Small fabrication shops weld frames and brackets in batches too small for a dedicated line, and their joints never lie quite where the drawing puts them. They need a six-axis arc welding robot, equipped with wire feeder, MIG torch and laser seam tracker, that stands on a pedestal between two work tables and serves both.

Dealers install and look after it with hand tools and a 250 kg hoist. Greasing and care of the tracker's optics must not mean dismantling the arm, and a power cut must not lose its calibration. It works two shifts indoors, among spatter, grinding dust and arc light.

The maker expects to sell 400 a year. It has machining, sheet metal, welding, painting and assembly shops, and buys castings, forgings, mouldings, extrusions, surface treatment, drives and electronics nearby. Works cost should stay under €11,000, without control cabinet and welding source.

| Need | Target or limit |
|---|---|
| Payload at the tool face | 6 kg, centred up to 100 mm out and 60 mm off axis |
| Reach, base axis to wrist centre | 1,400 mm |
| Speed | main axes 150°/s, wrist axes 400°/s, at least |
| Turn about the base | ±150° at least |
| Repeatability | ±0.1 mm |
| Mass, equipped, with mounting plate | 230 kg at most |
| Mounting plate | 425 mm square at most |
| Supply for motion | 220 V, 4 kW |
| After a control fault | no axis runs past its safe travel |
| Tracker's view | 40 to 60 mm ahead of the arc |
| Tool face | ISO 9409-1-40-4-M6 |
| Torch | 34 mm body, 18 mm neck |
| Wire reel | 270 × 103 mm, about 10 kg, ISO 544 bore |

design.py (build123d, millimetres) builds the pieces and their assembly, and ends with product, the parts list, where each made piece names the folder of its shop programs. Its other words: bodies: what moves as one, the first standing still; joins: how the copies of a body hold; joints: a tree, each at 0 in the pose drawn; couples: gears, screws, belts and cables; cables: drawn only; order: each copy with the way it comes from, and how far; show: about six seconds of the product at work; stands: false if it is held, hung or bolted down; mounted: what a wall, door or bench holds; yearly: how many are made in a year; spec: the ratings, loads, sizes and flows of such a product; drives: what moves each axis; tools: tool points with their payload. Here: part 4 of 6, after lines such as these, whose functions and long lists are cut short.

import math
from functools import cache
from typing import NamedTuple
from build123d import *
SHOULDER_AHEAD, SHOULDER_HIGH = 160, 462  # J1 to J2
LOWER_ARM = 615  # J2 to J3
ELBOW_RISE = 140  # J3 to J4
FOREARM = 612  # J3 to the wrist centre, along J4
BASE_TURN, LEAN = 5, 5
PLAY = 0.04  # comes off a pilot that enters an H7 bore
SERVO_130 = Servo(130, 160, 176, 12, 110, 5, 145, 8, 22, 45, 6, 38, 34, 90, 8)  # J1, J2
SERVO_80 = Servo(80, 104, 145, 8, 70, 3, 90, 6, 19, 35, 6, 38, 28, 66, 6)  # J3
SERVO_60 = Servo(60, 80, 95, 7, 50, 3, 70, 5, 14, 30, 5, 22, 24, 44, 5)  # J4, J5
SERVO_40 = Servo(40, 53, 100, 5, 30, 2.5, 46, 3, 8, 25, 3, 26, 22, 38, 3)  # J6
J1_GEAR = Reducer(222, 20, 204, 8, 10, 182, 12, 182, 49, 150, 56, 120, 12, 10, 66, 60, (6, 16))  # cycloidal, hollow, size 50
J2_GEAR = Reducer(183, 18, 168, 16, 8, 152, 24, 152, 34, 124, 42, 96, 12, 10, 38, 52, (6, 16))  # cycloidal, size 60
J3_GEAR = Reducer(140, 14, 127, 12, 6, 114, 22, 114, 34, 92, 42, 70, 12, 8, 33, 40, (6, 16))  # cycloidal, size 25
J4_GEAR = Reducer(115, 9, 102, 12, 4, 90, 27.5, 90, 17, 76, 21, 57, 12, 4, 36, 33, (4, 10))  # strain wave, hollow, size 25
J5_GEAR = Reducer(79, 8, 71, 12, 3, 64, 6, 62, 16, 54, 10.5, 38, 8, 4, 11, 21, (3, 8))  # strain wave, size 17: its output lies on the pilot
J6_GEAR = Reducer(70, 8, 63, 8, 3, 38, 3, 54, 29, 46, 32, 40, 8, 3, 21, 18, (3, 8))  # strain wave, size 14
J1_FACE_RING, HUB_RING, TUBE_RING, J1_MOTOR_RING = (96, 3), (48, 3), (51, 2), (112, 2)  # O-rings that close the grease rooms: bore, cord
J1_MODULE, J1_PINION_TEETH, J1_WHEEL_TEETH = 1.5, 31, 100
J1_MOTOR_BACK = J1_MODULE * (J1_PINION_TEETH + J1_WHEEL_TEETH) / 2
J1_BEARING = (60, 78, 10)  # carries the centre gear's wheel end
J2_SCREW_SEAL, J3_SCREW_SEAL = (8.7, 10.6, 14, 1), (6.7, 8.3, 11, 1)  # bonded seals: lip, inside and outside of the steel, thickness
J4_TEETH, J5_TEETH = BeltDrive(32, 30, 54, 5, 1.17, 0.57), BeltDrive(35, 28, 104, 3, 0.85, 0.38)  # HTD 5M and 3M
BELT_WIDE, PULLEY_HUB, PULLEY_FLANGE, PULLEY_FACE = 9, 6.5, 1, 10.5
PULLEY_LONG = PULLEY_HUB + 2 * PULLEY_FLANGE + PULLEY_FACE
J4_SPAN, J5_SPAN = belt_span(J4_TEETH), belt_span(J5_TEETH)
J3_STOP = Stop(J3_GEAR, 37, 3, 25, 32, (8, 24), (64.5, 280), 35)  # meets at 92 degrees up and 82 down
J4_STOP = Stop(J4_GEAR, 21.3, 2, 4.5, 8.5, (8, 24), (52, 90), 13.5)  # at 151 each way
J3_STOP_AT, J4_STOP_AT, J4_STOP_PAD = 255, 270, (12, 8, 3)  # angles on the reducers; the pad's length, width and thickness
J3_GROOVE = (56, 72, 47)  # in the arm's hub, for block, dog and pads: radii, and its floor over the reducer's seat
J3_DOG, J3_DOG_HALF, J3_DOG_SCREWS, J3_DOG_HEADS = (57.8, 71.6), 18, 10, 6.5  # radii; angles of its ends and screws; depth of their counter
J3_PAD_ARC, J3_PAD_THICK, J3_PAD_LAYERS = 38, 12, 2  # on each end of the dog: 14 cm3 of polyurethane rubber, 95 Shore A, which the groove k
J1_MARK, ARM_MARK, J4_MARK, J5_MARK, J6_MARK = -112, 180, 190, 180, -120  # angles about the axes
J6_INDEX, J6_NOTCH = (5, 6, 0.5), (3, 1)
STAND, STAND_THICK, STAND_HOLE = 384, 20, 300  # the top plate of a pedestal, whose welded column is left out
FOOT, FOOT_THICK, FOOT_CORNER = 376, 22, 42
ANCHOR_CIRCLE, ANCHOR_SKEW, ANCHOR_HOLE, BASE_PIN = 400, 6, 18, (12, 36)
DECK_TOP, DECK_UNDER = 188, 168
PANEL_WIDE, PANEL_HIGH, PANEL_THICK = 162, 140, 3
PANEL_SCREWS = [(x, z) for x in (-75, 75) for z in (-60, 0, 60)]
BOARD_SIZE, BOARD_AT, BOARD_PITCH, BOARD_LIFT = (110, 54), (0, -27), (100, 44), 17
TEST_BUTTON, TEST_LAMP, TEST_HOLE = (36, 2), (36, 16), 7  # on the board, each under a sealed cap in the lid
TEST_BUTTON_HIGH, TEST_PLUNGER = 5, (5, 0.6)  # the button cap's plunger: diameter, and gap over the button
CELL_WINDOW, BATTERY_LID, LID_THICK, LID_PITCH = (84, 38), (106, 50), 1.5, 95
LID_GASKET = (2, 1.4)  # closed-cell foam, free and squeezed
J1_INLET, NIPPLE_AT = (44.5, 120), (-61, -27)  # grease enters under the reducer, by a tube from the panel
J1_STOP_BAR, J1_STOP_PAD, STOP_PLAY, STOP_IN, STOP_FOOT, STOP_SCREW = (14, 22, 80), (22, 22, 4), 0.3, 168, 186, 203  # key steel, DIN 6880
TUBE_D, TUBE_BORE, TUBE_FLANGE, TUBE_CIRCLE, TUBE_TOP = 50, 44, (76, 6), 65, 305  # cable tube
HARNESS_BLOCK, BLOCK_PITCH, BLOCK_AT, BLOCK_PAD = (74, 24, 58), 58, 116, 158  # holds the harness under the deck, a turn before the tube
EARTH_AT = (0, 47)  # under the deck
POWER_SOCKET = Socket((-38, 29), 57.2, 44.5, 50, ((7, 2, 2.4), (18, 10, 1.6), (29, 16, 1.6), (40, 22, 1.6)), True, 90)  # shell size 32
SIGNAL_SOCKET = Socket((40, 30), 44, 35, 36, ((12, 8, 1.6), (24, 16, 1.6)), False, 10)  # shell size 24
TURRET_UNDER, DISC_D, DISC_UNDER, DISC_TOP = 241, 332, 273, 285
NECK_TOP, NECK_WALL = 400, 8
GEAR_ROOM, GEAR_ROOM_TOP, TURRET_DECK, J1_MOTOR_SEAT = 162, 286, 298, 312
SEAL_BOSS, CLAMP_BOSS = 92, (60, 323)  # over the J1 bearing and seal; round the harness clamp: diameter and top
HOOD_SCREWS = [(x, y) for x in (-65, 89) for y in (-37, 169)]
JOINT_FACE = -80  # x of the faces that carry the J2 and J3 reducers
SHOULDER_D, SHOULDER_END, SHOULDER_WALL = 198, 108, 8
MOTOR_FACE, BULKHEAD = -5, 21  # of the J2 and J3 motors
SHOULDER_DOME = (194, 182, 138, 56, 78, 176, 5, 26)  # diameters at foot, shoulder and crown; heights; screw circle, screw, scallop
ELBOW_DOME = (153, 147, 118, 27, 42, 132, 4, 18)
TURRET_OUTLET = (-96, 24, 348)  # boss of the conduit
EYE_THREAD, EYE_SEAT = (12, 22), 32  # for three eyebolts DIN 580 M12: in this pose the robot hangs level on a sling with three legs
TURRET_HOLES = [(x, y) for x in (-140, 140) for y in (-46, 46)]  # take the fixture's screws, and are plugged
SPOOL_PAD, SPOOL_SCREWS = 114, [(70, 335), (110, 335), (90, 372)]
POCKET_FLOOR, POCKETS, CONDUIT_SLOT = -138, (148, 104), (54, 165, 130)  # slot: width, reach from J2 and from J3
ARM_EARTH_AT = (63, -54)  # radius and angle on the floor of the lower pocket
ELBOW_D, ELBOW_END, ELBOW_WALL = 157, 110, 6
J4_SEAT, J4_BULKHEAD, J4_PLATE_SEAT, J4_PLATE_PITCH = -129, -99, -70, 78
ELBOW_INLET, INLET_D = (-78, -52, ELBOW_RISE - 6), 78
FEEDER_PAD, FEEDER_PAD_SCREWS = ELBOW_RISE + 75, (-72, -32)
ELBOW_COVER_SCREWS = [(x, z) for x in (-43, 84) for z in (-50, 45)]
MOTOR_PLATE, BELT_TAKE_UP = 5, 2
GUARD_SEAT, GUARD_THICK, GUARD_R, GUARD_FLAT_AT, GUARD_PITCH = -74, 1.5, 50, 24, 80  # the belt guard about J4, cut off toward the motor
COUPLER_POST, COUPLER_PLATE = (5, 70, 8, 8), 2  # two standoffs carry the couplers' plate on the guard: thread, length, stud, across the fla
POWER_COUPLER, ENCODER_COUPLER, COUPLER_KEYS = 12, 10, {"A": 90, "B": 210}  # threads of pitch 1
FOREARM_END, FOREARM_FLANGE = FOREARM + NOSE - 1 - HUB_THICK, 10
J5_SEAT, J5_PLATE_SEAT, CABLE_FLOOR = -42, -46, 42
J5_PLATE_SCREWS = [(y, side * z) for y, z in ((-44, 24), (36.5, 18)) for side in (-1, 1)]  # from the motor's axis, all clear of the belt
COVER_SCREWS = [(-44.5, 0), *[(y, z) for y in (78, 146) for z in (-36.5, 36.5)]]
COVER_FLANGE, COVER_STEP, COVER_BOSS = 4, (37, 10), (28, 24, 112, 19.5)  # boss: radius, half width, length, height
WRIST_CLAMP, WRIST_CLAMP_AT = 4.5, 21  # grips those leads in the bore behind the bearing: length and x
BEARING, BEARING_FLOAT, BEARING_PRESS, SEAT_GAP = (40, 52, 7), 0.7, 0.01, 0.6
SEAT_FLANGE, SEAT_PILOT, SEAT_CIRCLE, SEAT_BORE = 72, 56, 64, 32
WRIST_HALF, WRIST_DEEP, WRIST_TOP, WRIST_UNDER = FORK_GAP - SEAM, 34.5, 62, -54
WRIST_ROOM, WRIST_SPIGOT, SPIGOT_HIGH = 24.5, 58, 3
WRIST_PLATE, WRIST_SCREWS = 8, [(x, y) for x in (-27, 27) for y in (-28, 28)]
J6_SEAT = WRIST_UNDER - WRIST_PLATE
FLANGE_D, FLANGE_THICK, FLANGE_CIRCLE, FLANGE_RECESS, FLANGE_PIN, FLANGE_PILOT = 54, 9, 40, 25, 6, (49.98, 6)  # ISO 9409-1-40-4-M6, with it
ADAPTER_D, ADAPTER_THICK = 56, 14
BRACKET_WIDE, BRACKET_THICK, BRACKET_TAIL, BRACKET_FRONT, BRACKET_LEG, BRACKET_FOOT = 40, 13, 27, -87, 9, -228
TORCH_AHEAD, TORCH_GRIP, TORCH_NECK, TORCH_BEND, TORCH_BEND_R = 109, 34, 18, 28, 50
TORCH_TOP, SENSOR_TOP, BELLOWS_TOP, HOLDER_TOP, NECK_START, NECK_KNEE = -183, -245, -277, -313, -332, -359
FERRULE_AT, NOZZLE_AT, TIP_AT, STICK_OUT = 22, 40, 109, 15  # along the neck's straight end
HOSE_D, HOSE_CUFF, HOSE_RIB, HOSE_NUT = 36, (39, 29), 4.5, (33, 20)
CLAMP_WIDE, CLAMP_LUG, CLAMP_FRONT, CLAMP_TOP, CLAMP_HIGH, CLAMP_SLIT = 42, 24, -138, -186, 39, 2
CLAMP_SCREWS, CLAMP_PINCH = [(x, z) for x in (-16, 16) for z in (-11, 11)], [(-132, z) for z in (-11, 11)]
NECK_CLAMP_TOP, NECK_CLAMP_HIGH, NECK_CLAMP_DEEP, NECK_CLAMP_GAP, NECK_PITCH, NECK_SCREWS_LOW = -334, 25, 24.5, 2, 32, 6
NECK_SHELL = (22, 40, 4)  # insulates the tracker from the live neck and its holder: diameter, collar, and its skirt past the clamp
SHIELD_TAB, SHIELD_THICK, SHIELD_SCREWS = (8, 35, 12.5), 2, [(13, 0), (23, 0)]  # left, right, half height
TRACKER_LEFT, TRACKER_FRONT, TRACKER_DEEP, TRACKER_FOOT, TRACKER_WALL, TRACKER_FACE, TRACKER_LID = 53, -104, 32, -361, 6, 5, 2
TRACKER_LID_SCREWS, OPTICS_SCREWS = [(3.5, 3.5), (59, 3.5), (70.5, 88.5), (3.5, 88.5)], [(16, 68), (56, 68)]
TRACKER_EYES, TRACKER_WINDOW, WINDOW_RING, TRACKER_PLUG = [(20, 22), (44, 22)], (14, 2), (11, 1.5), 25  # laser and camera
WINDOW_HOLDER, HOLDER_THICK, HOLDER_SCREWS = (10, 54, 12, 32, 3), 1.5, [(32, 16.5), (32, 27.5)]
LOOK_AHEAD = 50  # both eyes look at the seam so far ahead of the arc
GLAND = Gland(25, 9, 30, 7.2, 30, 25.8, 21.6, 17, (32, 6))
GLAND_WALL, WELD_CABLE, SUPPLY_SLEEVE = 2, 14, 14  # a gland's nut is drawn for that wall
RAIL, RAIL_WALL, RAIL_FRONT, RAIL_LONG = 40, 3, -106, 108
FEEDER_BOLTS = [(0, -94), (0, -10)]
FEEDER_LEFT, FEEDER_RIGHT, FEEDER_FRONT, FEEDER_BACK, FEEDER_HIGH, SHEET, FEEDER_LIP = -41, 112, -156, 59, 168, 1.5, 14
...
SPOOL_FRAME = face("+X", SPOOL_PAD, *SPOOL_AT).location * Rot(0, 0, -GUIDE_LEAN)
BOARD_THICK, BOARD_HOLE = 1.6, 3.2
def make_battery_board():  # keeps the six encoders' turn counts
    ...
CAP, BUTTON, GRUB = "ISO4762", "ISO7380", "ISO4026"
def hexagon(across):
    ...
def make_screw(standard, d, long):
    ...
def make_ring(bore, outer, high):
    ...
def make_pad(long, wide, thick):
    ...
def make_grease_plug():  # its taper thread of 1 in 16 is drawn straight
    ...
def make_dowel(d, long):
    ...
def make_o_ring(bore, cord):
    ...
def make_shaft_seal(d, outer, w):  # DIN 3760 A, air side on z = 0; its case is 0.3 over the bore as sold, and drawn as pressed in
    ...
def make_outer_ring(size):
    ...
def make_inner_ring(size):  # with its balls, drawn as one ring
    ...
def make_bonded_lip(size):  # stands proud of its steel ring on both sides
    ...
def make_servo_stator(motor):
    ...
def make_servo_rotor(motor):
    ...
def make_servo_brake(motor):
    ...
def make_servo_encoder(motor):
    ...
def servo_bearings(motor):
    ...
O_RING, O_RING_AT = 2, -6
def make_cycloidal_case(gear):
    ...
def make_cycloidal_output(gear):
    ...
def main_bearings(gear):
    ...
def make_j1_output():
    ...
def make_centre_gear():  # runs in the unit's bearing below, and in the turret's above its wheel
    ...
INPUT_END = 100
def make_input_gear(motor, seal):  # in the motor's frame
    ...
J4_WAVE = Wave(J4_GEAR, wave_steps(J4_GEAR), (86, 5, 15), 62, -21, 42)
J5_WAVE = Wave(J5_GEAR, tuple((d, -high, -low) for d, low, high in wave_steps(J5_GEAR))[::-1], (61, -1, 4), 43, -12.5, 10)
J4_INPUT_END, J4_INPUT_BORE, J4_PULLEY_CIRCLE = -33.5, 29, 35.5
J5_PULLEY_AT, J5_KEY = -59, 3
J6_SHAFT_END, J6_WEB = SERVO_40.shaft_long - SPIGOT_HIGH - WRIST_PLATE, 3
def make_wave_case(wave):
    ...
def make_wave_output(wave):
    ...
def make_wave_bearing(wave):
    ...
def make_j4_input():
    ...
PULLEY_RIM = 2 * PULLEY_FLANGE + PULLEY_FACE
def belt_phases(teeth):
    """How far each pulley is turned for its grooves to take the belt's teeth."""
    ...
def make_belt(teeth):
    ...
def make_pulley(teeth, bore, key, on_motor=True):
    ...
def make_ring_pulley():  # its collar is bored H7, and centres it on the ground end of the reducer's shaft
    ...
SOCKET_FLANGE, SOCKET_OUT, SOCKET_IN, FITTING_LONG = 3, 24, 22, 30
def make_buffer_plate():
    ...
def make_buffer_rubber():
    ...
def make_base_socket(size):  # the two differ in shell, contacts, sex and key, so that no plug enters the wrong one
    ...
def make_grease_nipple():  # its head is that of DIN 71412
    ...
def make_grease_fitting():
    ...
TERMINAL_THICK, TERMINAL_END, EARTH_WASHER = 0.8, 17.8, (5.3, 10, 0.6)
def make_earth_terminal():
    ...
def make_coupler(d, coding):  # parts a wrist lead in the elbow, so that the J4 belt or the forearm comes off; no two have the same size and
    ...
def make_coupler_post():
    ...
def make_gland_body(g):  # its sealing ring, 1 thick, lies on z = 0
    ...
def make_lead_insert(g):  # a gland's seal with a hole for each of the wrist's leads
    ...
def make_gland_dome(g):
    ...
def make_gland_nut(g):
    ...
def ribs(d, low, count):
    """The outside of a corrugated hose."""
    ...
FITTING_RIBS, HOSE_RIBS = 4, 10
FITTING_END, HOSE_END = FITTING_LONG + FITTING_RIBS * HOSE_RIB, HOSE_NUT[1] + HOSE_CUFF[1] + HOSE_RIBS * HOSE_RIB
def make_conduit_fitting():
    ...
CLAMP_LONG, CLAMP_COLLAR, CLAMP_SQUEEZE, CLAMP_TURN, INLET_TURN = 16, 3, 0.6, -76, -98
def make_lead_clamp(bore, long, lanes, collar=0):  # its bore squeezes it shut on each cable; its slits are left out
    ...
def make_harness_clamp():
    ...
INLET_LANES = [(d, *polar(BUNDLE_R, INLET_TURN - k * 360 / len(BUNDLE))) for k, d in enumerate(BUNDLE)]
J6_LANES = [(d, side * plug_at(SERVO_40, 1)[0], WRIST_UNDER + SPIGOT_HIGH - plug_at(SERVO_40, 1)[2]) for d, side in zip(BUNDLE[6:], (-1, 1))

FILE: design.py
def make_inlet_clamp():  # takes the pull of the harness off the elbow's plugs and couplers
    return make_lead_clamp(CONDUIT_HOLE, CLAMP_LONG, INLET_LANES)


def make_wrist_clamp():  # takes the twist of J5 off the J6 motor's plugs
    return make_lead_clamp(BEARING[1] - 3, WRIST_CLAMP, J6_LANES)


CAP_ROOF = LID_THICK + 1.4


def lid_cap(*inside):
    """A blind grommet whose groove grips the battery lid, closed by a thin membrane."""
    r, top = TEST_HOLE / 2, CAP_ROOF + 0.6
    return make_turned([(r - 0.7, CAP_ROOF), (r - 0.7, -2), (r - 0.2, -2), (r + 0.6, 0), (r, 0), (r, LID_THICK), (r + 2, LID_THICK), (r + 1, top), (0, top), *inside])


def make_button_cap():
    d, gap = TEST_PLUNGER
    tip = TEST_BUTTON_HIGH + gap - BOARD_LIFT - PANEL_THICK - LID_GASKET[1]
    return lid_cap((0, tip), (d / 2, tip), (d / 2, -3), (1, -2), (1, CAP_ROOF))


def make_lamp_cap():
    return lid_cap((0, CAP_ROOF))


def make_harness_block():  # one half, with its origin on the harness
    long, wide, high = HARNESS_BLOCK
    with BuildPart() as block:
        extrude(centred((long, wide), 3), amount=high / 2, dir=(0, 0, 1))
        add([rod(TUBE_BORE, -wide, wide, face("+Y")), *[rod(CLEAR[6], 0, high, at=(side * BLOCK_PITCH / 2, 0)) for side in (-1, 1)]], mode=Mode.SUBTRACT)
    return block.part


def make_grommet(hole):
    r, bore = hole / 2, hole * 0.4
    with BuildPart() as grommet:
        add(turned((bore, -SHEET - 2), (r + 2, -SHEET - 2, 0.8), (r + 2, -SHEET), (r, -SHEET), (r, 0), (r + 4, 0), (r + 4, 2, 0.8), (bore, 2)))
    return grommet.part


# ================================================================ torch: origin on its axis, level with the wrist centre
TORCH_BORE, TORCH_THREAD, TORCH_STUD, RING_TOP = 6, 20, 13, -232
NOZZLE_AXIS = Plane((0, TORCH_BEND_R - polar(TORCH_BEND_R, TORCH_BEND)[0], NECK_KNEE - polar(TORCH_BEND_R, TORCH_BEND)[1]), x_dir=(1, 0, 0), z_dir=(0, *polar(1, TORCH_BEND - 90)))
SENSOR_D, SENSOR_LEAD, GAS_IN, GAS_OUT = 40, (-12, -19, -255), (18, 0, -239), (15, 0, -322)
SENSOR_FRONT, SENSOR_SCREWS = face("-Y", 4, -SENSOR_D / 2 - 5, (SENSOR_TOP + BELLOWS_TOP) / 2 + 1), grid(15, 19)
SENSOR_BOSS = face("-Y", SENSOR_LEAD[0], -22, SENSOR_LEAD[2])
HOLDER_SCREW, NUT_SCREW = outward(Plane.XY, 11, -125, NECK_START + 8), outward(Plane.XY, 12, -120, 8)  # floors of the recesses for the clamping screws


def make_torch_body():
    return make_turned(chamfered((TORCH_BORE / 2, SENSOR_TOP), (20.5, SENSOR_TOP, 0.8), (20.5, RING_TOP, 0.8), (14, RING_TOP), (14, TORCH_TOP), (TORCH_THREAD / 2, TORCH_TOP),
                                 (TORCH_THREAD / 2, TORCH_TOP + TORCH_STUD, 1), (TORCH_BORE / 2, TORCH_TOP + TORCH_STUD)))


def make_torch_sleeve():
    return make_turned(chamfered((14, RING_TOP), (19, RING_TOP), (19, CLAMP_TOP - CLAMP_HIGH), ((TORCH_GRIP - PLAY) / 2, CLAMP_TOP - CLAMP_HIGH), ((TORCH_GRIP - PLAY) / 2, TORCH_TOP, 0.5), (14, TORCH_TOP)))


def make_collision_sensor():
    with BuildPart() as sensor:
        add([rod(SENSOR_D, BELLOWS_TOP, SENSOR_TOP), prism(rectangle(-11, 11, -13, 13, 1.5), -SENSOR_D / 2, 0, SENSOR_FRONT), rod(8, -20, 0, SENSOR_BOSS)])
        add([rod(TORCH_BORE, BELLOWS_TOP, SENSOR_TOP), *[rod(4, -1, 0, SENSOR_FRONT, p) for p in SENSOR_SCREWS]], mode=Mode.SUBTRACT)
    return sensor.part


BANDS = ((SENSOR_D, BELLOWS_TOP - 8), (30, HOLDER_TOP))  # diameter and lower edge


def make_torch_bellows():
    (upper, fold), (lower, foot) = BANDS
    with BuildPart() as bellows:
        add(turned((TORCH_BORE / 2, foot), (lower / 2, foot), (lower / 2, foot + 7.5), (19.5, foot + 8, 2), (19.5, foot + 14, 2), (16, foot + 17, 1.5), (21.5, foot + 20, 2), (21.5, fold - 0.5, 2),
                   (upper / 2 - 2, fold - 0.3), (upper / 2, fold), (upper / 2, BELLOWS_TOP), (TORCH_BORE / 2, BELLOWS_TOP)))
    return bellows.part


def make_bellows_band(d, low):
    with BuildPart() as band:
        add([rod(d + 1.6, low + 0.5, low + 7), rod(6, -8, 8, face("+X", 0, -d / 2 - 3, low + 3.8))])
        add(rod(d, low, low + 8), mode=Mode.SUBTRACT)
    return band.part


def make_neck_holder():
    with BuildPart() as holder:
        add(turned(*chamfered((TORCH_BORE / 2, NECK_START), (15, NECK_START, 0.8), (15, HOLDER_TOP, 0.8), (TORCH_BORE / 2, HOLDER_TOP))))
        add(rod(9, 0, 5, HOLDER_SCREW), mode=Mode.SUBTRACT)
    return holder.part


def make_torch_neck():
    with BuildPart() as neck:
        with BuildLine() as path:
            straight = Line((0, 0, NECK_START), (0, 0, NECK_KNEE))
            TangentArc(straight @ 1, NOZZLE_AXIS.origin, tangent=(0, 0, -1))
            Line(NOZZLE_AXIS.origin, NOZZLE_AXIS.offset(NOZZLE_AT).origin)
        with BuildSketch(Plane.XY.offset(NECK_START)):
            Circle(TORCH_NECK / 2)
            Circle(TORCH_BORE / 2, mode=Mode.SUBTRACT)
        sweep(path=path.wire())
    return neck.part


def make_nozzle_ferrule():
    return make_turned(chamfered((TORCH_NECK / 2, FERRULE_AT), (10.5, FERRULE_AT, 0.5), (10.5, NOZZLE_AT), (TORCH_NECK / 2, NOZZLE_AT)))


def make_gas_nozzle():
    end = TIP_AT - 2
    return make_turned([(7.5, NOZZLE_AT), (10.5, NOZZLE_AT), (10.5, NOZZLE_AT + 22), (11.3, NOZZLE_AT + 23), (11.3, NOZZLE_AT + 32), (10.5, NOZZLE_AT + 33), (10.5, end - 16), (8, end), (6.5, end), (7.5, end - 16)])


def make_contact_tip():
    with BuildPart() as tip:
        add(make_turned([(TORCH_BORE / 2, NOZZLE_AT), (6, NOZZLE_AT), (6, TIP_AT - 45), (4, TIP_AT - 43), (4, TIP_AT - 5), (2, TIP_AT), (0.7, TIP_AT), (0.7, TIP_AT - 47), (TORCH_BORE / 2, TIP_AT - 49)]))
        add([rod(3, -7, 7, face(way, z=NOZZLE_AT + 14)) for way in ("+X", "+Y")], mode=Mode.SUBTRACT)  # the gas diffuser's holes
    return tip.part


def make_neck_shell(jaw_high):  # one half, with its origin in the middle of the clamp; its bore is eased where the neck begins to bend
    (d, collar, skirt), top, r = NECK_SHELL, NECK_CLAMP_HIGH / 2, TORCH_NECK / 2
    foot, rim = top - jaw_high - skirt, NECK_START - NECK_MIDDLE
    with BuildPart() as shell:
        add(make_turned([(r, -top), (r + 0.4, foot), (d / 2, foot), (d / 2, top), (collar / 2, top), (collar / 2, rim), (r, rim)]))
        split(bisect_by=face("+Y", y=0.2))
    return shell.part


def make_hose_nut():
    d, high = HOSE_NUT
    with BuildPart() as nut:
        add(turned(*chamfered((TORCH_THREAD / 2, 0), (d / 2, 0, 0.8), (d / 2, high - 5, 0.8), (12, high - 5), (12, high), (TORCH_BORE / 2, high), (TORCH_BORE / 2, TORCH_STUD + 1), (TORCH_THREAD / 2, TORCH_STUD + 1))))
        add(rod(9, 0, 6, NUT_SCREW), mode=Mode.SUBTRACT)
    return nut.part


def make_hose_cuff():
    low, high = HOSE_NUT[1], HOSE_NUT[1] + HOSE_CUFF[1]
    return make_turned(chamfered((TORCH_BORE / 2, low), (HOSE_CUFF[0] / 2, low, 1), (HOSE_CUFF[0] / 2, high, 0.8), *ribs(HOSE_D + 1, high, HOSE_RIBS), (TORCH_BORE / 2, HOSE_END)))


# ================================================================ tracker's optics and plug
OPTICS_TOP, SOCKET_HIGH, PLUG_LONG = 74, 4, 42


def sight(eye):
    """The axis of the laser or the camera: from the seam ahead of the arc up through the middle of its window."""
    seam = NOZZLE_AXIS.offset(TIP_AT + STICK_OUT).origin + (LOOK_AHEAD - TRACKER_LEFT, -TORCH_AHEAD - TRACKER_FRONT, -TRACKER_FOOT)
    window = Vector(*eye, TRACKER_WALL / 2)
    return Plane(window, z_dir=window - seam)


def make_tracker_optics():
    with BuildPart() as optics:
        add(prism(rectangle(10, 60, 27, OPTICS_TOP, 2), -TRACKER_DEEP, -TRACKER_FACE - 2, face("-Y")))
        add([rod(12, 8, 30, sight(eye)) for eye in TRACKER_EYES])
        machine([Holes("lid screws", TRACKER_BACK, [(x, -z) for x, z in OPTICS_SCREWS], 3, 8)])
    return optics.part


def make_window():
    return make_turned([(0, 0), (TRACKER_WINDOW[0] / 2, 0), (TRACKER_WINDOW[0] / 2, TRACKER_WINDOW[1]), (0, TRACKER_WINDOW[1])])


def make_m12_socket():
    return make_turned(chamfered((0, -12), (8, -12, 0.8), (8, 0), (10, 0), (10, SOCKET_HIGH, 0.4), (6, SOCKET_HIGH), (6, -5), (0, -5)))


def make_m12_plug():
    return make_turned(chamfered((0, -8), (6, -8, 0.5), (6, 0), (7.5, 0, 0.5), (7.5, 12), (6.5, 13), (7.5, 14), (7.5, 26), (5, 34), (4.2, PLUG_LONG), (0, PLUG_LONG)))


# ================================================================ wire feed unit, in the chassis' frame
ROLL_AXIS = face("+X", 0, FEED_ROLL[0], WIRE_HIGH - FEED_ROLL[1] / 2 - 0.6)
FEED_FOOT, FEED_WALL, FEED_FRONT, FEED_BACK, HOSE_SEAT = 12, WIRE_X + 6, -120, 20, FEEDER_FRONT - 6
FEED_MOTOR, VALVE = (100, 86, 108), (-100, -64)  # diameter and ends in x; ends in y


def make_feed_foot():  # keeps the welding voltage from the chassis
    holes = Holes("floor screws", face("-Z", z=FLOOR_TOP), [(x, -y) for x, y in FEED_UNIT_SCREWS], 5, FEED_FOOT)
    return make_milled(rectangle(28, 106, FEED_FRONT, FEED_BACK, 4), FLOOR_TOP, FLOOR_TOP + FEED_FOOT, Plane.XY, [holes])


def make_feed_frame():
    along = face("-Y", WIRE_X, z=WIRE_HIGH)
    with BuildPart() as frame:
        add(prism(rectangle(FEED_FRONT, FEED_BACK, FLOOR_TOP + FEED_FOOT, 140, 4), FEED_WALL, FEED_WALL + 10, face("+X")))
        add([rod(60, FEED_WALL + 5, FEED_MOTOR[1], ROLL_AXIS), rod(*FEED_MOTOR, ROLL_AXIS)])  # gear and motor
        add(rod(FEED_ROLL[1], WIRE_X - 6, FEED_WALL, ROLL_AXIS, (0, FEED_ROLL[1] + 1.2)))  # pressure roll
        add(prism(rectangle(-95, 5, WIRE_HIGH + 24, WIRE_HIGH + 38, 4), WIRE_X - 10, FEED_WALL, face("+X")))  # its lever
        add([rod(16, -FEED_BACK - 12, 28, along), rod(16, 72, 100, along), rod(30, 96, -HOSE_SEAT, along), rod(TORCH_THREAD, -HOSE_SEAT, TORCH_STUD - HOSE_SEAT, along)])  # guides and torch socket
        add([rod(2, -60, 200, along), rod(10 + 2 * PLAY, FEED_WALL, FEED_MOTOR[2] - 4, ROLL_AXIS), rod(FEED_MOTOR[0] - 12, FEED_MOTOR[1] + 7.9, FEED_MOTOR[1] + 13.1, ROLL_AXIS)], mode=Mode.SUBTRACT)
    return frame.part


def make_feed_roll():
    with BuildPart() as roll:
        add([rod(FEED_ROLL[1], WIRE_X - 6, FEED_WALL - 0.1), rod(10, WIRE_X - 9, FEED_MOTOR[2] - 5), rod(FEED_MOTOR[0] - 14, FEED_MOTOR[1] + 8, FEED_MOTOR[1] + 13)])
    return roll.part


def make_gas_valve():
    along = face("+Y", WIRE_X - 4, z=GAS_HIGH)
    with BuildPart() as valve:
        add(prism(rectangle(-10, 10, -10, 10), VALVE[0] + 8, VALVE[1] - 8, along))
        add([rod(7, *VALVE, along), rod(19, FLOOR_TOP + FEED_FOOT, GAS_HIGH - 10, at=(WIRE_X - 4, sum(VALVE) / 2))])
        add(rod(4, *VALVE, along), mode=Mode.SUBTRACT)
    return valve.part


# ================================================================ wire reel
SPOOL_COVER, LINER_SOCKET, LINER_SHANK = 1.5, 26, 13


def make_reel():
    r, core, hub, far = SPOOL_D / 2, REEL_CORE / 2, SPOOL_BORE / 2, SPOOL_WIDE - REEL_FLANGE
    with BuildPart() as reel:
        add(turned((hub, 0), (r, 0), (r, REEL_FLANGE), (core, REEL_FLANGE), (core, far), (r, far), (r, SPOOL_WIDE), (hub, SPOOL_WIDE)))
        add([rod(DRIVE_HOLE, 0, SPOOL_WIDE, at=(DRIVE_AT, 0)), *[rod(44, 0, SPOOL_WIDE, at=p) for p in ring(132, 6)]], mode=Mode.SUBTRACT)
    return reel.part


def make_reel_hub():  # origin on the face that carries the reel
    (flange, thick), bore, room, shoulder, end = HUB_FLANGE, AXLE[0] / 2 + 0.15, BRAKE_ROOM[0] / 2, BRAKE_ROOM[1] - REEL_AT, SPOOL_WIDE - 2
    with BuildPart() as hub:
        add(turned(*chamfered((bore, -thick, 0.5), (flange / 2, -thick), (flange / 2, 0), (REEL_HUB / 2, 0), (REEL_HUB / 2, end, 2), (room, end), (room, shoulder), (bore, shoulder))))
        add(Pos(DRIVE_AT, 0) * make_dowel(DRIVE_HOLE - 0.5, 14).moved(Pos(0, 0, -2)))
    return hub.part


def make_brake_washer():  # the spindle's flats keep it still, so that the hub can't turn the spring or its nut
    d, across, _ = AXLE_FLATS
    return make_plate(pierced(disc(BRAKE_WASHER[0]), (disc(d + 0.3) & centred((d + 1, across + 0.3), 0)).face()), BRAKE_WASHER[1])


def make_wire_coil():
    return make_turned([(REEL_CORE / 2, REEL_FLANGE), (WIRE_D / 2, REEL_FLANGE), (WIRE_D / 2, SPOOL_WIDE - REEL_FLANGE), (REEL_CORE / 2, SPOOL_WIDE - REEL_FLANGE)])


def make_spool_cover():  # its bottom is clamped on the spindle's end
    r, t = SPOOL_D / 2 + 2.5, SPOOL_COVER
    with BuildPart() as cover:
        add(turned((CLEAR[8] / 2, 0), (SPINDLE_COLLAR[0] / 2 + 2, 0), (SPINDLE_COLLAR[0] / 2 + 8, 4), (r, 4, 3), (r, -SPOOL_WIDE), (r + t, -SPOOL_WIDE), (r + t, 4 + t, 3 + t),
                   (SPINDLE_COLLAR[0] / 2 + 7.5, 4 + t), (SPINDLE_COLLAR[0] / 2 + 1.5, t), (CLEAR[8] / 2, t)))
        add(prism(rectangle(GUIDE_BACK - 20, GUIDE_BACK + 20, 0, r + 5), -SPOOL_WIDE, -REEL_FLANGE), mode=Mode.SUBTRACT)  # the wire's window, as wide as the winding
    return cover.part


def make_liner_socket():
    with BuildPart() as socket:
        add([rod(16, -LINER_SHANK, 0), prism(hexagon(22), 0, 6), cone(11, 6, LINER_SOCKET, draft=8)])
        add(turned((0, -LINER_SHANK), (5.5, -LINER_SHANK), (1.5, 8 - LINER_SHANK, 10), (1.5, LINER_SOCKET), (0, LINER_SOCKET)), mode=Mode.SUBTRACT)  # with a bell mouth for the wire
    return socket.part

TURRET, FLIP = Pos(0, 0, STAND_THICK), Rot(180, 0, 0)
BASE = TURRET * Rot(0, 0, BASE_TURN)
ARM = TURRET * Pos(0, -SHOULDER_AHEAD, SHOULDER_HIGH) * Rot(LEAN, 0, 0)
ELBOW = Pos((ARM * Pos(0, 0, LOWER_ARM)).position)
WRIST = ELBOW * Pos(0, -FOREARM, ELBOW_RISE)


def at(frame, way, x=0, y=0, z=0):
    return frame * face(way, x, y, z).location


def up(z, turn=0):
    return Pos(0, 0, z) * Rot(0, 0, turn)


def spots(frame, points, z=0):
    return [frame * Pos(*p, z) for p in points]


PANEL = BASE * PANEL_FACE.location
BOARD, LID = PANEL * Pos(*BOARD_AT) * up(-BOARD_LIFT - BOARD_THICK, 180), PANEL * CELLS_AT * up(PANEL_THICK + LID_GASKET[1])
NIPPLE, GREASE_FITTING = PANEL * Pos(*NIPPLE_AT, PANEL_THICK), at(BASE, "-Z", *polar(*J1_INLET), DECK_UNDER)
BLOCK, STOP_BAR = BASE * Pos(BLOCK_AT, 0, BLOCK_PAD - HARNESS_BLOCK[2] / 2), BASE * Pos(0, STOP_IN, STOP_FOOT)
HARNESS_CLAMPS = (TURRET * up(CLAMP_BOSS[1]), at(BLOCK, "-Y", y=-HARNESS_BLOCK[1] / 2) * up(0, CLAMP_TURN))
J1_UNIT, J1_MOTOR = at(TURRET, "-Z", z=TURRET_UNDER), at(TURRET, "-Z", 0, J1_MOTOR_BACK, J1_MOTOR_SEAT)
J1_ROTOR = J1_MOTOR * up(0, 90 - 180 / J1_PINION_TEETH)
J2_UNIT, J2_MOTOR = (at(TURRET, "-X", x, -SHOULDER_AHEAD, SHOULDER_HIGH) for x in (JOINT_FACE, MOTOR_FACE))
J3_UNIT, J3_MOTOR = at(ELBOW, "-X", JOINT_FACE), at(ELBOW, "-X", MOTOR_FACE) * up(0, 180)
J1_OUTPUT, J2_OUTPUT, J3_OUTPUT = at(BASE, "-Z", z=TURRET_UNDER), at(ARM, "-X", JOINT_FACE), at(ARM, "-X", JOINT_FACE, z=LOWER_ARM)
J4_UNIT, J4_PLATE = at(ELBOW, "-Y", y=J4_SEAT, z=ELBOW_RISE), at(ELBOW, "-Y", J4_SPAN, J4_PLATE_SEAT + MOTOR_PLATE, ELBOW_RISE)
J4_INPUT, J4_ROTOR = (frame * up(0, turn) for frame, turn in zip((J4_UNIT, J4_PLATE), belt_phases(J4_TEETH)))
J4_MOTOR, HUB = J4_PLATE, J4_UNIT * up(J4_GEAR.out_high)
J4_PULLEY = J4_ROTOR * up(J4_PLATE_SEAT + MOTOR_PLATE - J4_SEAT + J4_INPUT_END - PULLEY_LONG)
J5_UNIT, J5_PLATE = at(WRIST, "+X", J5_SEAT), at(WRIST, "-X", J5_PLATE_SEAT, J5_SPAN)
J5_MOTOR, J5_ROTOR, J5_INPUT = J5_PLATE * up(0, -90), J5_PLATE * up(0, belt_phases(J5_TEETH)[1]), J5_UNIT * up(0, -belt_phases(J5_TEETH)[0])
J5_PULLEY, J5_WHEEL = J5_ROTOR * up(J5_PLATE_SEAT - J5_PULLEY_AT), J5_INPUT * up(J5_PULLEY_AT - J5_SEAT) * FLIP
J6_UNIT, J6_MOTOR = at(WRIST, "-Z", z=J6_SEAT), at(WRIST, "-Z", z=WRIST_UNDER + SPIGOT_HIGH) * up(0, -90)
FLANGE, TORCH = J6_UNIT * up(J6_GEAR.out_high), WRIST * Pos(0, -TORCH_AHEAD)
NOZZLE, NECK_CLAMP, CLAMP = TORCH * NOZZLE_AXIS.location, TORCH * up(NECK_MIDDLE), WRIST * up(CLAMP_MIDDLE)
TRACKER_AT = WRIST * Pos(TRACKER_LEFT, TRACKER_FRONT, TRACKER_FOOT)
TRACKER_SOCKET = TRACKER_AT * Pos(TRACKER_PLUG, TRACKER_AXIS - 1, TRACKER_HIGH)
FEEDER = ELBOW * up(FEEDER_FLOOR)
HOSE_ENDS = (at(FEEDER, "-Y", WIRE_X, HOSE_SEAT, WIRE_HIGH), TORCH * up(TORCH_TOP))
FITTINGS = (at(TURRET, "-X", *TURRET_OUTLET), at(ELBOW, "-X", *ELBOW_INLET))
SPOOL, BUFFERS = TURRET * SPOOL_FRAME, [TURRET * seat.location for seat in BUFFER_FACES]
DOMES = (TURRET * J2_AXIS.offset(SHOULDER_END).location, ELBOW * J3_AXIS.offset(ELBOW_END).location)
SPINDLE_AT = SPOOL * up(SPOOL_ARM)
REEL, GUIDE, BRAKE = SPINDLE_AT * up(REEL_AT), at(SPOOL, "+Y", GUIDE_BACK, GUIDE_UP, GUIDE_AT), SPINDLE_AT * up(BRAKE_ROOM[1] + BRAKE_WASHER[1])
LINER_SOCKETS = ((GUIDE, SPOOL_ARM), (at(FEEDER, "+Y", WIRE_X, FEEDER_BACK, WIRE_HIGH), SHEET))  # with the wall that each is screwed to
WINDOWS = spots(TRACKER_AT, TRACKER_EYES)
M16_WASHER, BOLT_WASHER, BOLT_NUT, DOWEL = (17, 30, 3), (6.4, 12, 1.6), (6, 10, 5.2), (FLANGE_PIN, 28)

EARTHS = (at(BASE, "-Z", *EARTH_AT, DECK_UNDER) * up(EARTH_WASHER[2], -90), at(ARM, "-X", POCKET_FLOOR) * Pos(*polar(*ARM_EARTH_AT)) * up(EARTH_WASHER[2], ARM_EARTH_AT[1] - 90))
GLANDS = [at(FEEDER, "+Y", x, FEEDER_BACK, z) for x, z in (WELD_GLAND_AT, SUPPLY_GLAND_AT)]
GUARD, LEAD_GLAND = ELBOW * GUARD_FACE.location, at(ELBOW, "+Y", y=COUPLER_SEAT, z=ELBOW_RISE)
COUPLERS_AT = [at(ELBOW, "+Y", x, COUPLER_FRONT, ELBOW_RISE + z) for x, z in COUPLERS]
COUPLER_NUTS = [at(ELBOW, "-Y", x, COUPLER_SEAT - COUPLER_PLATE, ELBOW_RISE + z) for x, z in COUPLERS]


def mouths(frame, *holes):
    return [place for cut in holes for place in spots(frame * cut.face.location, cut.points)]


GREASE_PLUGS = {"J1 grease plug": mouths(TURRET, TURRET_PORTS[0]), "J2 grease plug": mouths(TURRET, TURRET_PORTS[1]), "J3 grease plug": mouths(ELBOW, ELBOW_OUTLET, ELBOW_HOLES),
                "Hub grease plug": mouths(ARM, HUB_CUTS[0][-1], HUB_CUTS[1][-1]), "Well plug": mouths(BASE, BASE_HOLES), "Turret plug": spots(TURRET, TURRET_HOLES, DISC_TOP + 0.5)}
CLINCH_NUTS = [place * up(-SHEET) * FLIP for place in mouths(FEEDER, *CHASSIS_CUTS)]


ZERO_PLATES = {  # the piece that each is stuck on, and its place
    "Zero plate": [("Base", BASE, BASE_MARK), *[("Turret", TURRET, mark) for mark in TURRET_MARKS], *[("Lower arm", ARM, mark) for mark in ARM_MARKS], ("Elbow housing", ELBOW, ELBOW_MARKS[0])],
    "Wrist zero plate": [("Elbow housing", ELBOW, ELBOW_MARKS[1]), ("Forearm hub", HUB, HUB_MARK), ("Forearm", WRIST, FOREARM_MARK), ("Wrist body", WRIST, WRIST_MARK)],
}
J6_INDEX_AT = J6_UNIT * up(J6_GEAR.body_high - J6_INDEX[1], -J6_MARK)
OUTPUT_PINS = {n: (output * Pos(gear.pin_at, 0, gear.out_high - pin_in_output(gear)), gear.pin)
               for n, output, gear in zip(range(1, 7), (J1_OUTPUT, J2_OUTPUT, J3_OUTPUT, J4_UNIT, J5_UNIT, J6_UNIT), (J1_GEAR, J2_GEAR, J3_GEAR, J4_GEAR, J5_GEAR, J6_GEAR))}
J3_STOP_BLOCK, J4_STOP_BLOCK = J3_UNIT * up(J3_GEAR.flange, J3_STOP_AT), J4_UNIT * up(J4_GEAR.flange, J4_STOP_AT)
J3_STOP_DOG = ARM * GROOVE_FLOOR.location * up(0, J3_STOP.pin_at[1])
J1_PADS = [at(STOP_BAR, way, side * J1_STOP_BAR[0] / 2, J1_STOP_BAR[1] / 2, J1_STOP_BAR[2] - J1_STOP_PAD[1] / 2) for way, side in (("-X", -1), ("+X", 1))]
J3_PADS = [J3_STOP_DOG * up(k * J3_PAD_THICK, side * (J3_DOG_HALF + J3_PAD_ARC / 2)) for k in range(J3_PAD_LAYERS) for side in (-1, 1)]
J4_PADS = [at(J4_STOP_BLOCK * up(0, side * J4_STOP.half), way, (J4_GEAR.body + J4_GEAR.d) / 4 + 0.5, z=J4_STOP.high - J4_STOP_PAD[1] / 2) for way, side in (("-Y", -1), ("+Y", 1))]


def seated(o_ring):
    """An O-ring in its recess below z = 0."""
    return up(-ring_depth(o_ring) / 2)


def case_screws(unit, gear, block=0, half=0):
    """All but those that hold a stop block, which reaches so far each way from that angle."""
    free = lambda p: math.dist(p, polar(gear.circle / 2, block)) >= gear.circle * math.sin(math.radians(half / 2))
    return spots(unit, filter(free, ring(gear.circle, gear.screws)), gear.flange)


def stop_screws(stop, block):
    return spots(block, stop_holes(stop).points, stop.thick)


def output_screws(unit, gear, grip):
    return spots(unit, ring(gear.out_circle, gear.out_screws), gear.out_high + grip)


def motor_screws(frame, motor):
    return spots(frame * FLIP, ring(motor.circle, 4), motor.flange)


def set_screw(pulley, bore, key):
    return [at(pulley, "+X", bore / 2 + 0.4 * key + 4, z=PULLEY_HUB / 2)]


WEB = JOINT_FACE - J2_GEAR.out_high - POCKET_FLOOR
SCREWS = {  # standard, thread, length, places; cap screws are of class 12.9, and all but the earth screws and those of covers go in with thread lock
    "Anchor screw": (CAP, 16, 45, spots(BASE, ANCHORS, FOOT_THICK + M16_WASHER[2])),
    "Connector plate screw": (CAP, 4, 10, spots(PANEL, PANEL_SCREWS, PANEL_THICK)),
    "Socket screw": (CAP, 3, 6, spots(PANEL, SOCKET_SCREWS, PANEL_THICK + SOCKET_FLANGE)),
    "Board screw": (BUTTON, 3, 6, spots(BOARD * FLIP, grid(*BOARD_PITCH))),
    "Battery lid screw": (BUTTON, 3, 8, spots(LID, LID_SCREWS, LID_THICK)),
    "Harness block screw": (CAP, 6, 70, spots(at(BASE, "-Z", z=BLOCK_PAD), BLOCK_SCREWS_AT, HARNESS_BLOCK[2])),
    "Earth screw": (CAP, 5, 8, [EARTHS[0] * up(TERMINAL_THICK)]),
    "Arm earth screw": (CAP, 5, 8, [EARTHS[1] * up(TERMINAL_THICK)]),
    "Cable tube screw": (CAP, 5, 12, spots(at(BASE, "-Z", z=DECK_UNDER), ring(TUBE_CIRCLE, 3, -90), TUBE_FLANGE[1])),
    "J1 stop screw": (CAP, 6, 30, [at(BASE, "+Y", y=STOP_OUT, z=STOP_SCREW)]),
    "J1 output screw": (CAP, 10, 35, output_screws(J1_OUTPUT, J1_GEAR, J1_FOOT - DECK_UNDER)),
    "J1 case screw": (CAP, 10, 40, case_screws(J1_UNIT, J1_GEAR)),
    "J1 motor screw": (CAP, 8, 25, motor_screws(J1_MOTOR, SERVO_130)),
    "J1 pinion screw": (BUTTON, 8, 20, [J1_ROTOR * up(PINION_END + END_WASHER[2])]),
    "Turret hood screw": (CAP, 5, 14, spots(TURRET, HOOD_SCREWS, NECK_TOP + HOOD_SEAT)),
    "J2 case screw": (CAP, 8, 35, case_screws(J2_UNIT, J2_GEAR)),
    "Eye thread plug": (GRUB, EYE_THREAD[0], 12, mouths(TURRET, *EYE_THREADS)),
    "J2 motor screw": (CAP, 8, 25, motor_screws(J2_MOTOR, SERVO_130)),
    "J2 input screw": (CAP, 8, 70, [J2_MOTOR * up(INPUT_END + J2_SCREW_SEAL[3])]),
    "Shoulder dome screw": (CAP, 5, 16, spots(DOMES[0], ring(SHOULDER_DOME[5], 4, 0), DOME_SEAT)),
    "Turret fitting screw": (CAP, 4, 14, spots(FITTINGS[0], CONDUIT_SCREWS, CONDUIT_FLANGE_THICK)),
    "J2 output screw": (CAP, 10, 35, output_screws(J2_OUTPUT, J2_GEAR, WEB)),
    "J3 output screw": (CAP, 8, 30, output_screws(J3_OUTPUT, J3_GEAR, WEB)),
    "J3 case screw": (CAP, 6, 25, case_screws(J3_UNIT, J3_GEAR, J3_STOP_AT, J3_STOP.half)),
    "J3 stop screw": (CAP, 6, 50, stop_screws(J3_STOP, J3_STOP_BLOCK)),
    "J3 dog screw": (CAP, 6, 30, spots(J3_STOP_DOG, dog_screws(), J3_DOG_HIGH - J3_DOG_HEADS)),
    "J3 motor screw": (CAP, 6, 20, motor_screws(J3_MOTOR, SERVO_80)),
    "J3 input screw": (CAP, 6, 80, [J3_MOTOR * up(INPUT_END + J3_SCREW_SEAL[3])]),
    "Elbow dome screw": (CAP, 4, 16, spots(DOMES[1], ring(ELBOW_DOME[5], 4, 0), DOME_SEAT)),
    "Elbow fitting screw": (CAP, 4, 14, spots(FITTINGS[1], CONDUIT_SCREWS, CONDUIT_FLANGE_THICK)),
    "Elbow cover screw": (CAP, 5, 16, spots(ELBOW * BACK_FACE.location, ELBOW_COVER_SCREWS, HOOD_SEAT)),
    "Coupler plate screw": (CAP, 5, 10, spots(LEAD_GLAND, GUARD_SCREWS)),
    "J4 case screw": (CAP, 4, 20, case_screws(J4_UNIT, J4_GEAR, J4_STOP_AT, J4_STOP.half)),
    "J4 stop screw": (CAP, 4, 25, stop_screws(J4_STOP, J4_STOP_BLOCK)),
    "J4 ring pulley screw": (CAP, 3, 20, spots(J4_INPUT * FLIP, ring(J4_PULLEY_CIRCLE, 6), PULLEY_RIM - J4_INPUT_END)),
    "J4 motor screw": (CAP, 5, 12, motor_screws(J4_MOTOR, SERVO_60)),
    "J4 plate screw": (CAP, 5, 16, spots(J4_PLATE * FLIP, J4_PLATE_SCREWS)),
    "J4 pulley set screw": (GRUB, 4, 4, set_screw(J4_PULLEY, SERVO_60.shaft, SERVO_60.key)),
    "J4 output screw": (CAP, 4, 16, output_screws(J4_UNIT, J4_GEAR, HUB_HEADS)),
    "Forearm screw": (CAP, 5, 20, spots(WRIST * END_FACE.location * FLIP, FOREARM_SCREWS, FOREARM_FLANGE)),
    "J5 case screw": (CAP, 3, 14, case_screws(J5_UNIT * FLIP, J5_GEAR)),
    "J5 output screw": (CAP, 4, 12, output_screws(J5_UNIT, J5_GEAR, J5_HEADS - J5_OUTPUT)),
    "J5 motor screw": (CAP, 5, 12, motor_screws(J5_MOTOR, SERVO_60)),
    "J5 plate screw": (CAP, 4, 12, spots(J5_PLATE, J5_PLATE_SCREWS, MOTOR_PLATE)),
    "J5 pulley set screw": (GRUB, 4, 4, set_screw(J5_PULLEY, SERVO_60.shaft, SERVO_60.key)),
    "J5 wheel set screw": (GRUB, 4, 4, set_screw(J5_WHEEL, J5_WAVE.shaft, J5_KEY)),
    "Bearing seat screw": (CAP, 3, 10, spots(at(WRIST, "+X", CABLE_FLOOR), ring(SEAT_CIRCLE, 4), SEAT_THICK)),
    "Belt cover screw": (CAP, 3, 10, spots(WRIST * NEAR_FACE.location, COVER_SCREWS, COVER_FLANGE)),
    "Cable cover screw": (CAP, 3, 10, spots(WRIST * FAR_FACE.location, COVER_SCREWS, COVER_FLANGE)),
    "Wrist plate screw": (CAP, 4, 16, spots(J6_UNIT, WRIST_SCREWS)),
    "J6 motor screw": (CAP, 3, 12, motor_screws(J6_MOTOR, SERVO_40)),
    "J6 case screw": (CAP, 3, 14, case_screws(J6_UNIT, J6_GEAR)),
    "J6 input screw": (CAP, 3, 10, [J6_UNIT * up(J6_SHAFT_END + J6_WEB)]),
    "J6 output screw": (CAP, 3, 12, output_screws(J6_UNIT, J6_GEAR, FLANGE_HEADS)),
    "Bracket screw": (CAP, 6, 30, spots(FLANGE, FLANGE_SCREWS, FLANGE_THICK + ADAPTER_THICK + BRACKET_THICK - BRACKET_HEADS)),
    "Clamp screw": (CAP, 4, 16, spots(at(CLAMP, "+Y", y=LEG_BACK), CLAMP_SCREWS)),
    "Pinch screw": (CAP, 5, 20, spots(at(CLAMP, "-X", -CLAMP_LUG / 2), CLAMP_PINCH)),
    "Neck cap screw": (CAP, 5, 25, spots(NECK_CLAMP * CAP_FACE.location, NECK_SCREWS)),
    "Tracker screw": (CAP, 4, 40, spots(at(NECK_CLAMP, "-X", TRACKER_LEFT - BLOCK_GRIP), BLOCK_SCREWS)),
    "Shield screw": (BUTTON, 3, 8, spots(at(NECK_CLAMP, "+Y", y=NECK_CLAMP_DEEP + SHIELD_THICK), SHIELD_SCREWS)),
    "Tracker lid screw": (BUTTON, 3, 8, spots(TRACKER_AT * TRACKER_BACK.location, [(x, -z) for x, z in TRACKER_LID_SCREWS], TRACKER_LID)),
    "Optics screw": (BUTTON, 3, 8, spots(TRACKER_AT * TRACKER_BACK.location, [(x, -z) for x, z in OPTICS_SCREWS], TRACKER_LID)),
    "Window holder screw": (BUTTON, 3, 6, spots(TRACKER_AT * FLIP, [(x, -y) for x, y in HOLDER_SCREWS], HOLDER_THICK)),
    "Rail screw": (CAP, 6, 14, spots(ELBOW, [(0, y) for y in FEEDER_PAD_SCREWS], FEEDER_PAD + RAIL_WALL)),
    "Feeder bolt": (CAP, 6, 16, spots(FEEDER, FEEDER_BOLTS, FLOOR_TOP + BOLT_WASHER[2])),
    "Feed unit screw": (CAP, 5, 16, spots(FEEDER * FLIP, [(x, -y) for x, y in FEED_UNIT_SCREWS])),
    "Feeder hood screw": (BUTTON, 3, 6, spots(at(FEEDER, "+X", FEEDER_RIGHT), FEEDER_SCREWS)),
    "Feeder door screw": (BUTTON, 3, 6, spots(at(FEEDER, "-X", FEEDER_LEFT), [(y, -z) for y, z in FEEDER_SCREWS])),
    "Spool arm screw": (CAP, 8, 16, spots(at(TURRET, "+X", SPOOL_PAD), SPOOL_SCREWS, SPOOL_ARM)),
    "Spindle screw": (CAP, 6, 16, spots(SPOOL * FLIP, ring(SPINDLE_CIRCLE, 4))),
    "Spool cap screw": (CAP, 8, 25, [SPINDLE_AT * up(COVER_AT + SPOOL_COVER + CAP_THICK)]),
}


def screws(name):
    *size, places = SCREWS[name]
    return [(place, make_screw(*size)) for place in places]


if __name__ == "__main__":
    assembly = Compound(children=[
        BASE * up(-STAND_THICK) * make_stand_plate(),  # Stand plate-1
        BASE * make_base(),  # Base-1
        *[place * make_dowel(*BASE_PIN) for place in spots(BASE, BASE_PINS, -STAND_THICK)],  # Base pin
        *[place * make_ring(*M16_WASHER) for place in spots(BASE, ANCHORS, FOOT_THICK)],  # Anchor washer
        PANEL * make_connector_plate(),  # Connector plate-1
        PANEL * Pos(*POWER_SOCKET.at, PANEL_THICK) * make_base_socket(POWER_SOCKET),  # Power socket-1
        PANEL * Pos(*SIGNAL_SOCKET.at, PANEL_THICK) * make_base_socket(SIGNAL_SOCKET),  # Signal socket-1
        *[place * FLIP * make_ring(3, STANDOFF_D, PANEL_THICK + BOARD_LIFT) for place in spots(PANEL, BOARD_POSTS, PANEL_THICK)],  # Standoff
        BOARD * make_battery_board(),  # Battery board-1
        LID * up(-LID_GASKET[1]) * make_battery_gasket(),  # Battery gasket-1
        LID * make_battery_lid(),  # Battery lid-1
        LID * Pos(*LID_CAPS[0]) * make_button_cap(),  # Test button cap-1

        LID * Pos(*LID_CAPS[1]) * make_lamp_cap(),  # Lamp window-1
        NIPPLE * make_grease_nipple(),  # J1 grease nipple-1
        GREASE_FITTING * make_grease_fitting(),  # J1 grease fitting-1
        *[place * up(-EARTH_WASHER[2]) * make_ring(*EARTH_WASHER) for place in EARTHS],  # Earth washer
        *[place * make_earth_terminal() for place in EARTHS],  # Earth terminal
        BASE * up(J1_FOOT) * seated(J1_FACE_RING) * make_o_ring(*J1_FACE_RING),  # J1 face O-ring-1
        at(BASE, "-Z", z=DECK_UNDER) * seated(TUBE_RING) * make_o_ring(*TUBE_RING),  # Cable tube O-ring-1
        BASE * up(DECK_UNDER) * make_cable_tube(),  # Cable tube-1
        *[place * make_harness_clamp() for place in HARNESS_CLAMPS],  # Harness clamp
        *[place * make_harness_block() for place in (BLOCK, BLOCK * FLIP)],  # Harness block
        STOP_BAR * make_j1_stop_bar(),  # J1 stop bar-1
        *[place * make_pad(*J1_STOP_PAD) for place in J1_PADS],  # J1 stop pad
        TURRET * make_turret(),  # Turret-1
        TURRET * up(NECK_TOP) * make_turret_hood(),  # Turret hood-1
        DOMES[0] * make_shoulder_dome(),  # Shoulder dome-1
        J1_UNIT * make_cycloidal_case(J1_GEAR),  # J1 reducer case-1
        J1_OUTPUT * make_j1_output(),  # J1 reducer output-1
        *[J1_UNIT * bearing for bearing in main_bearings(J1_GEAR)],  # J1 main bearing
        J1_UNIT * make_centre_gear(),  # J1 centre gear-1
        TURRET * up(GEAR_ROOM_TOP) * make_inner_ring(J1_BEARING),  # J1 gear bearing inner ring-1
        TURRET * up(GEAR_ROOM_TOP) * make_outer_ring(J1_BEARING),  # J1 gear bearing outer ring-1
        J1_UNIT * up(O_RING_AT) * make_o_ring(J1_GEAR.pilot - 3, O_RING),  # J1 O-ring-1
        at(TURRET, "-Z", z=J1_SEAL_TOP) * make_shaft_seal(*J1_SEAL),  # J1 shaft seal-1
        J1_MOTOR * FLIP * seated(J1_MOTOR_RING) * make_o_ring(*J1_MOTOR_RING),  # J1 motor O-ring-1
        *[place * make_grease_plug() for place in GREASE_PLUGS["J1 grease plug"]],  # J1 grease plug
        *[place * make_grease_plug() for place in GREASE_PLUGS["J2 grease plug"]],  # J2 grease plug
        *[place * make_grease_plug() for place in GREASE_PLUGS["J3 grease plug"]],  # J3 grease plug
        *[place * make_grease_plug() for place in GREASE_PLUGS["Hub grease plug"]],  # Hub grease plug
        *[place * make_grease_plug() for place in GREASE_PLUGS["Well plug"]],  # Well plug
        *[place * make_grease_plug() for place in GREASE_PLUGS["Turret plug"]],  # Turret plug
        J1_ROTOR * make_j1_pinion(),  # J1 pinion-1
        J1_ROTOR * up(PINION_END) * make_ring(*END_WASHER),  # J1 pinion washer-1
        J1_MOTOR * make_servo_stator(SERVO_130),  # J1 motor stator-1
        J1_ROTOR * make_servo_rotor(SERVO_130),  # J1 motor rotor-1
        *[J1_MOTOR * bearing for bearing in servo_bearings(SERVO_130)],  # J1 motor bearing
        J1_MOTOR * make_servo_brake(SERVO_130),  # J1 motor brake-1
        J1_MOTOR * make_servo_encoder(SERVO_130),  # J1 motor encoder-1
        J2_UNIT * make_cycloidal_case(J2_GEAR),  # J2 reducer case-1
        J2_OUTPUT * make_cycloidal_output(J2_GEAR),  # J2 reducer output-1
        *[J2_UNIT * bearing for bearing in main_bearings(J2_GEAR)],  # J2 main bearing
        J2_MOTOR * make_input_gear(SERVO_130, J2_SEAL),  # J2 input gear-1
        J2_MOTOR * up(INPUT_END) * make_ring(*J2_SCREW_SEAL[1:]),  # J2 bonded seal ring-1
        J2_MOTOR * up(INPUT_END) * make_bonded_lip(J2_SCREW_SEAL),  # J2 bonded seal lip-1
        J2_UNIT * up(O_RING_AT) * make_o_ring(J2_GEAR.pilot - 3, O_RING),  # J2 O-ring-1
        J2_MOTOR * up(BULKHEAD - J2_SEAL[2] - 0.5) * make_shaft_seal(*J2_SEAL),  # J2 shaft seal-1
        J2_MOTOR * make_servo_stator(SERVO_130),  # J2 motor stator-1
        J2_MOTOR * make_servo_rotor(SERVO_130),  # J2 motor rotor-1
        *[J2_MOTOR * bearing for bearing in servo_bearings(SERVO_130)],  # J2 motor bearing
        J2_MOTOR * make_servo_brake(SERVO_130),  # J2 motor brake-1
        J2_MOTOR * make_servo_encoder(SERVO_130),  # J2 motor encoder-1
        *[place * make_buffer_plate() for place in BUFFERS],  # J2 buffer plate
        *[place * make_buffer_rubber() for place in BUFFERS],  # J2 buffer rubber
        *[place * make_conduit_fitting() for place in FITTINGS],  # Conduit fitting
        *[place * make_conduit_flange() for place in FITTINGS],  # Conduit flange
        ARM * make_lower_arm(),  # Lower arm-1
        J3_STOP_DOG * make_j3_stop_dog(),  # J3 stop dog-1
        J3_STOP_DOG * Pos(J3_STOP.pin_at[0], 0, J3_GROOVE[2] - J3_STOP.pin_end) * FLIP * make_dowel(*J3_STOP.pin),  # J3 stop pin-1
        *[place * make_j3_stop_pad() for place in J3_PADS],  # J3 stop pad
        *[at(ARM, "+X", JOINT_FACE - gear.out_high, z=z) * seated(HUB_RING) * make_o_ring(*HUB_RING) for z, gear in ARM_HUBS],  # Hub O-ring
        ELBOW * make_elbow_housing(),  # Elbow housing-1
        DOMES[1] * make_elbow_dome(),  # Elbow dome-1
        ELBOW * BACK_FACE.location * make_elbow_cover(),  # Elbow cover-1
        J3_UNIT * make_cycloidal_case(J3_GEAR),  # J3 reducer case-1
        J3_OUTPUT * make_cycloidal_output(J3_GEAR),  # J3 reducer output-1
        *[J3_UNIT * bearing for bearing in main_bearings(J3_GEAR)],  # J3 main bearing
        J3_MOTOR * make_input_gear(SERVO_80, J3_SEAL),  # J3 input gear-1
        J3_MOTOR * up(INPUT_END) * make_ring(*J3_SCREW_SEAL[1:]),  # J3 bonded seal ring-1
        J3_MOTOR * up(INPUT_END) * make_bonded_lip(J3_SCREW_SEAL),  # J3 bonded seal lip-1
        J3_UNIT * up(O_RING_AT) * make_o_ring(J3_GEAR.pilot - 3, O_RING),  # J3 O-ring-1
        J3_MOTOR * up(BULKHEAD - J3_SEAL[2] - 0.5) * make_shaft_seal(*J3_SEAL),  # J3 shaft seal-1
        J3_MOTOR * make_servo_stator(SERVO_80),  # J3 motor stator-1
        J3_MOTOR * make_servo_rotor(SERVO_80),  # J3 motor rotor-1
        *[J3_MOTOR * bearing for bearing in servo_bearings(SERVO_80)],  # J3 motor bearing
        J3_MOTOR * make_servo_brake(SERVO_80),  # J3 motor brake-1
        J3_MOTOR * make_servo_encoder(SERVO_80),  # J3 motor encoder-1
        J3_STOP_BLOCK * make_j3_stop_block(),  # J3 stop block-1
        J4_UNIT * make_wave_case(J4_WAVE),  # J4 reducer case-1
        J4_UNIT * make_wave_output(J4_WAVE),  # J4 reducer output-1
        J4_UNIT * make_wave_bearing(J4_WAVE),  # J4 main bearing-1
        J4_STOP_BLOCK * make_j4_stop_block(),  # J4 stop block-1
        *[place * make_pad(*J4_STOP_PAD) for place in J4_PADS],  # J4 stop pad
        J4_UNIT * Pos(*polar(*J4_STOP.pin_at), J4_STOP.pin_end) * make_dowel(*J4_STOP.pin),  # J4 stop pin-1
        J4_INPUT * make_j4_input(),  # J4 wave generator-1
        J4_INPUT * up(J4_INPUT_END) * FLIP * make_ring_pulley(),  # J4 ring pulley-1
        J4_PULLEY * make_pulley(J4_TEETH, SERVO_60.shaft, SERVO_60.key),  # J4 motor pulley-1
        J4_UNIT * up(J4_INPUT_END - PULLEY_RIM / 2) * make_belt(J4_TEETH),  # J4 belt-1
        FITTINGS[1] * make_inlet_clamp(),  # Inlet clamp-1
        GUARD * make_belt_guard(),  # Belt guard-1
        *[place * make_coupler_post() for place in spots(GUARD, GUARD_SCREWS, GUARD_THICK)],  # Coupler post
        LEAD_GLAND * up(-COUPLER_PLATE) * make_coupler_plate(),  # Coupler plate-1
        LEAD_GLAND * make_gland_body(GLAND),  # Lead gland body-1
        LEAD_GLAND * make_lead_insert(GLAND),  # Lead gland seal-1
        LEAD_GLAND * make_gland_dome(GLAND),  # Lead gland dome-1
        LEAD_GLAND * up(GLAND_WALL - COUPLER_PLATE) * make_gland_nut(GLAND),  # Lead gland nut-1
        COUPLERS_AT[0] * make_coupler(POWER_COUPLER, "A"),  # J5 power coupler-1
        COUPLERS_AT[1] * make_coupler(ENCODER_COUPLER, "A"),  # J5 encoder coupler-1
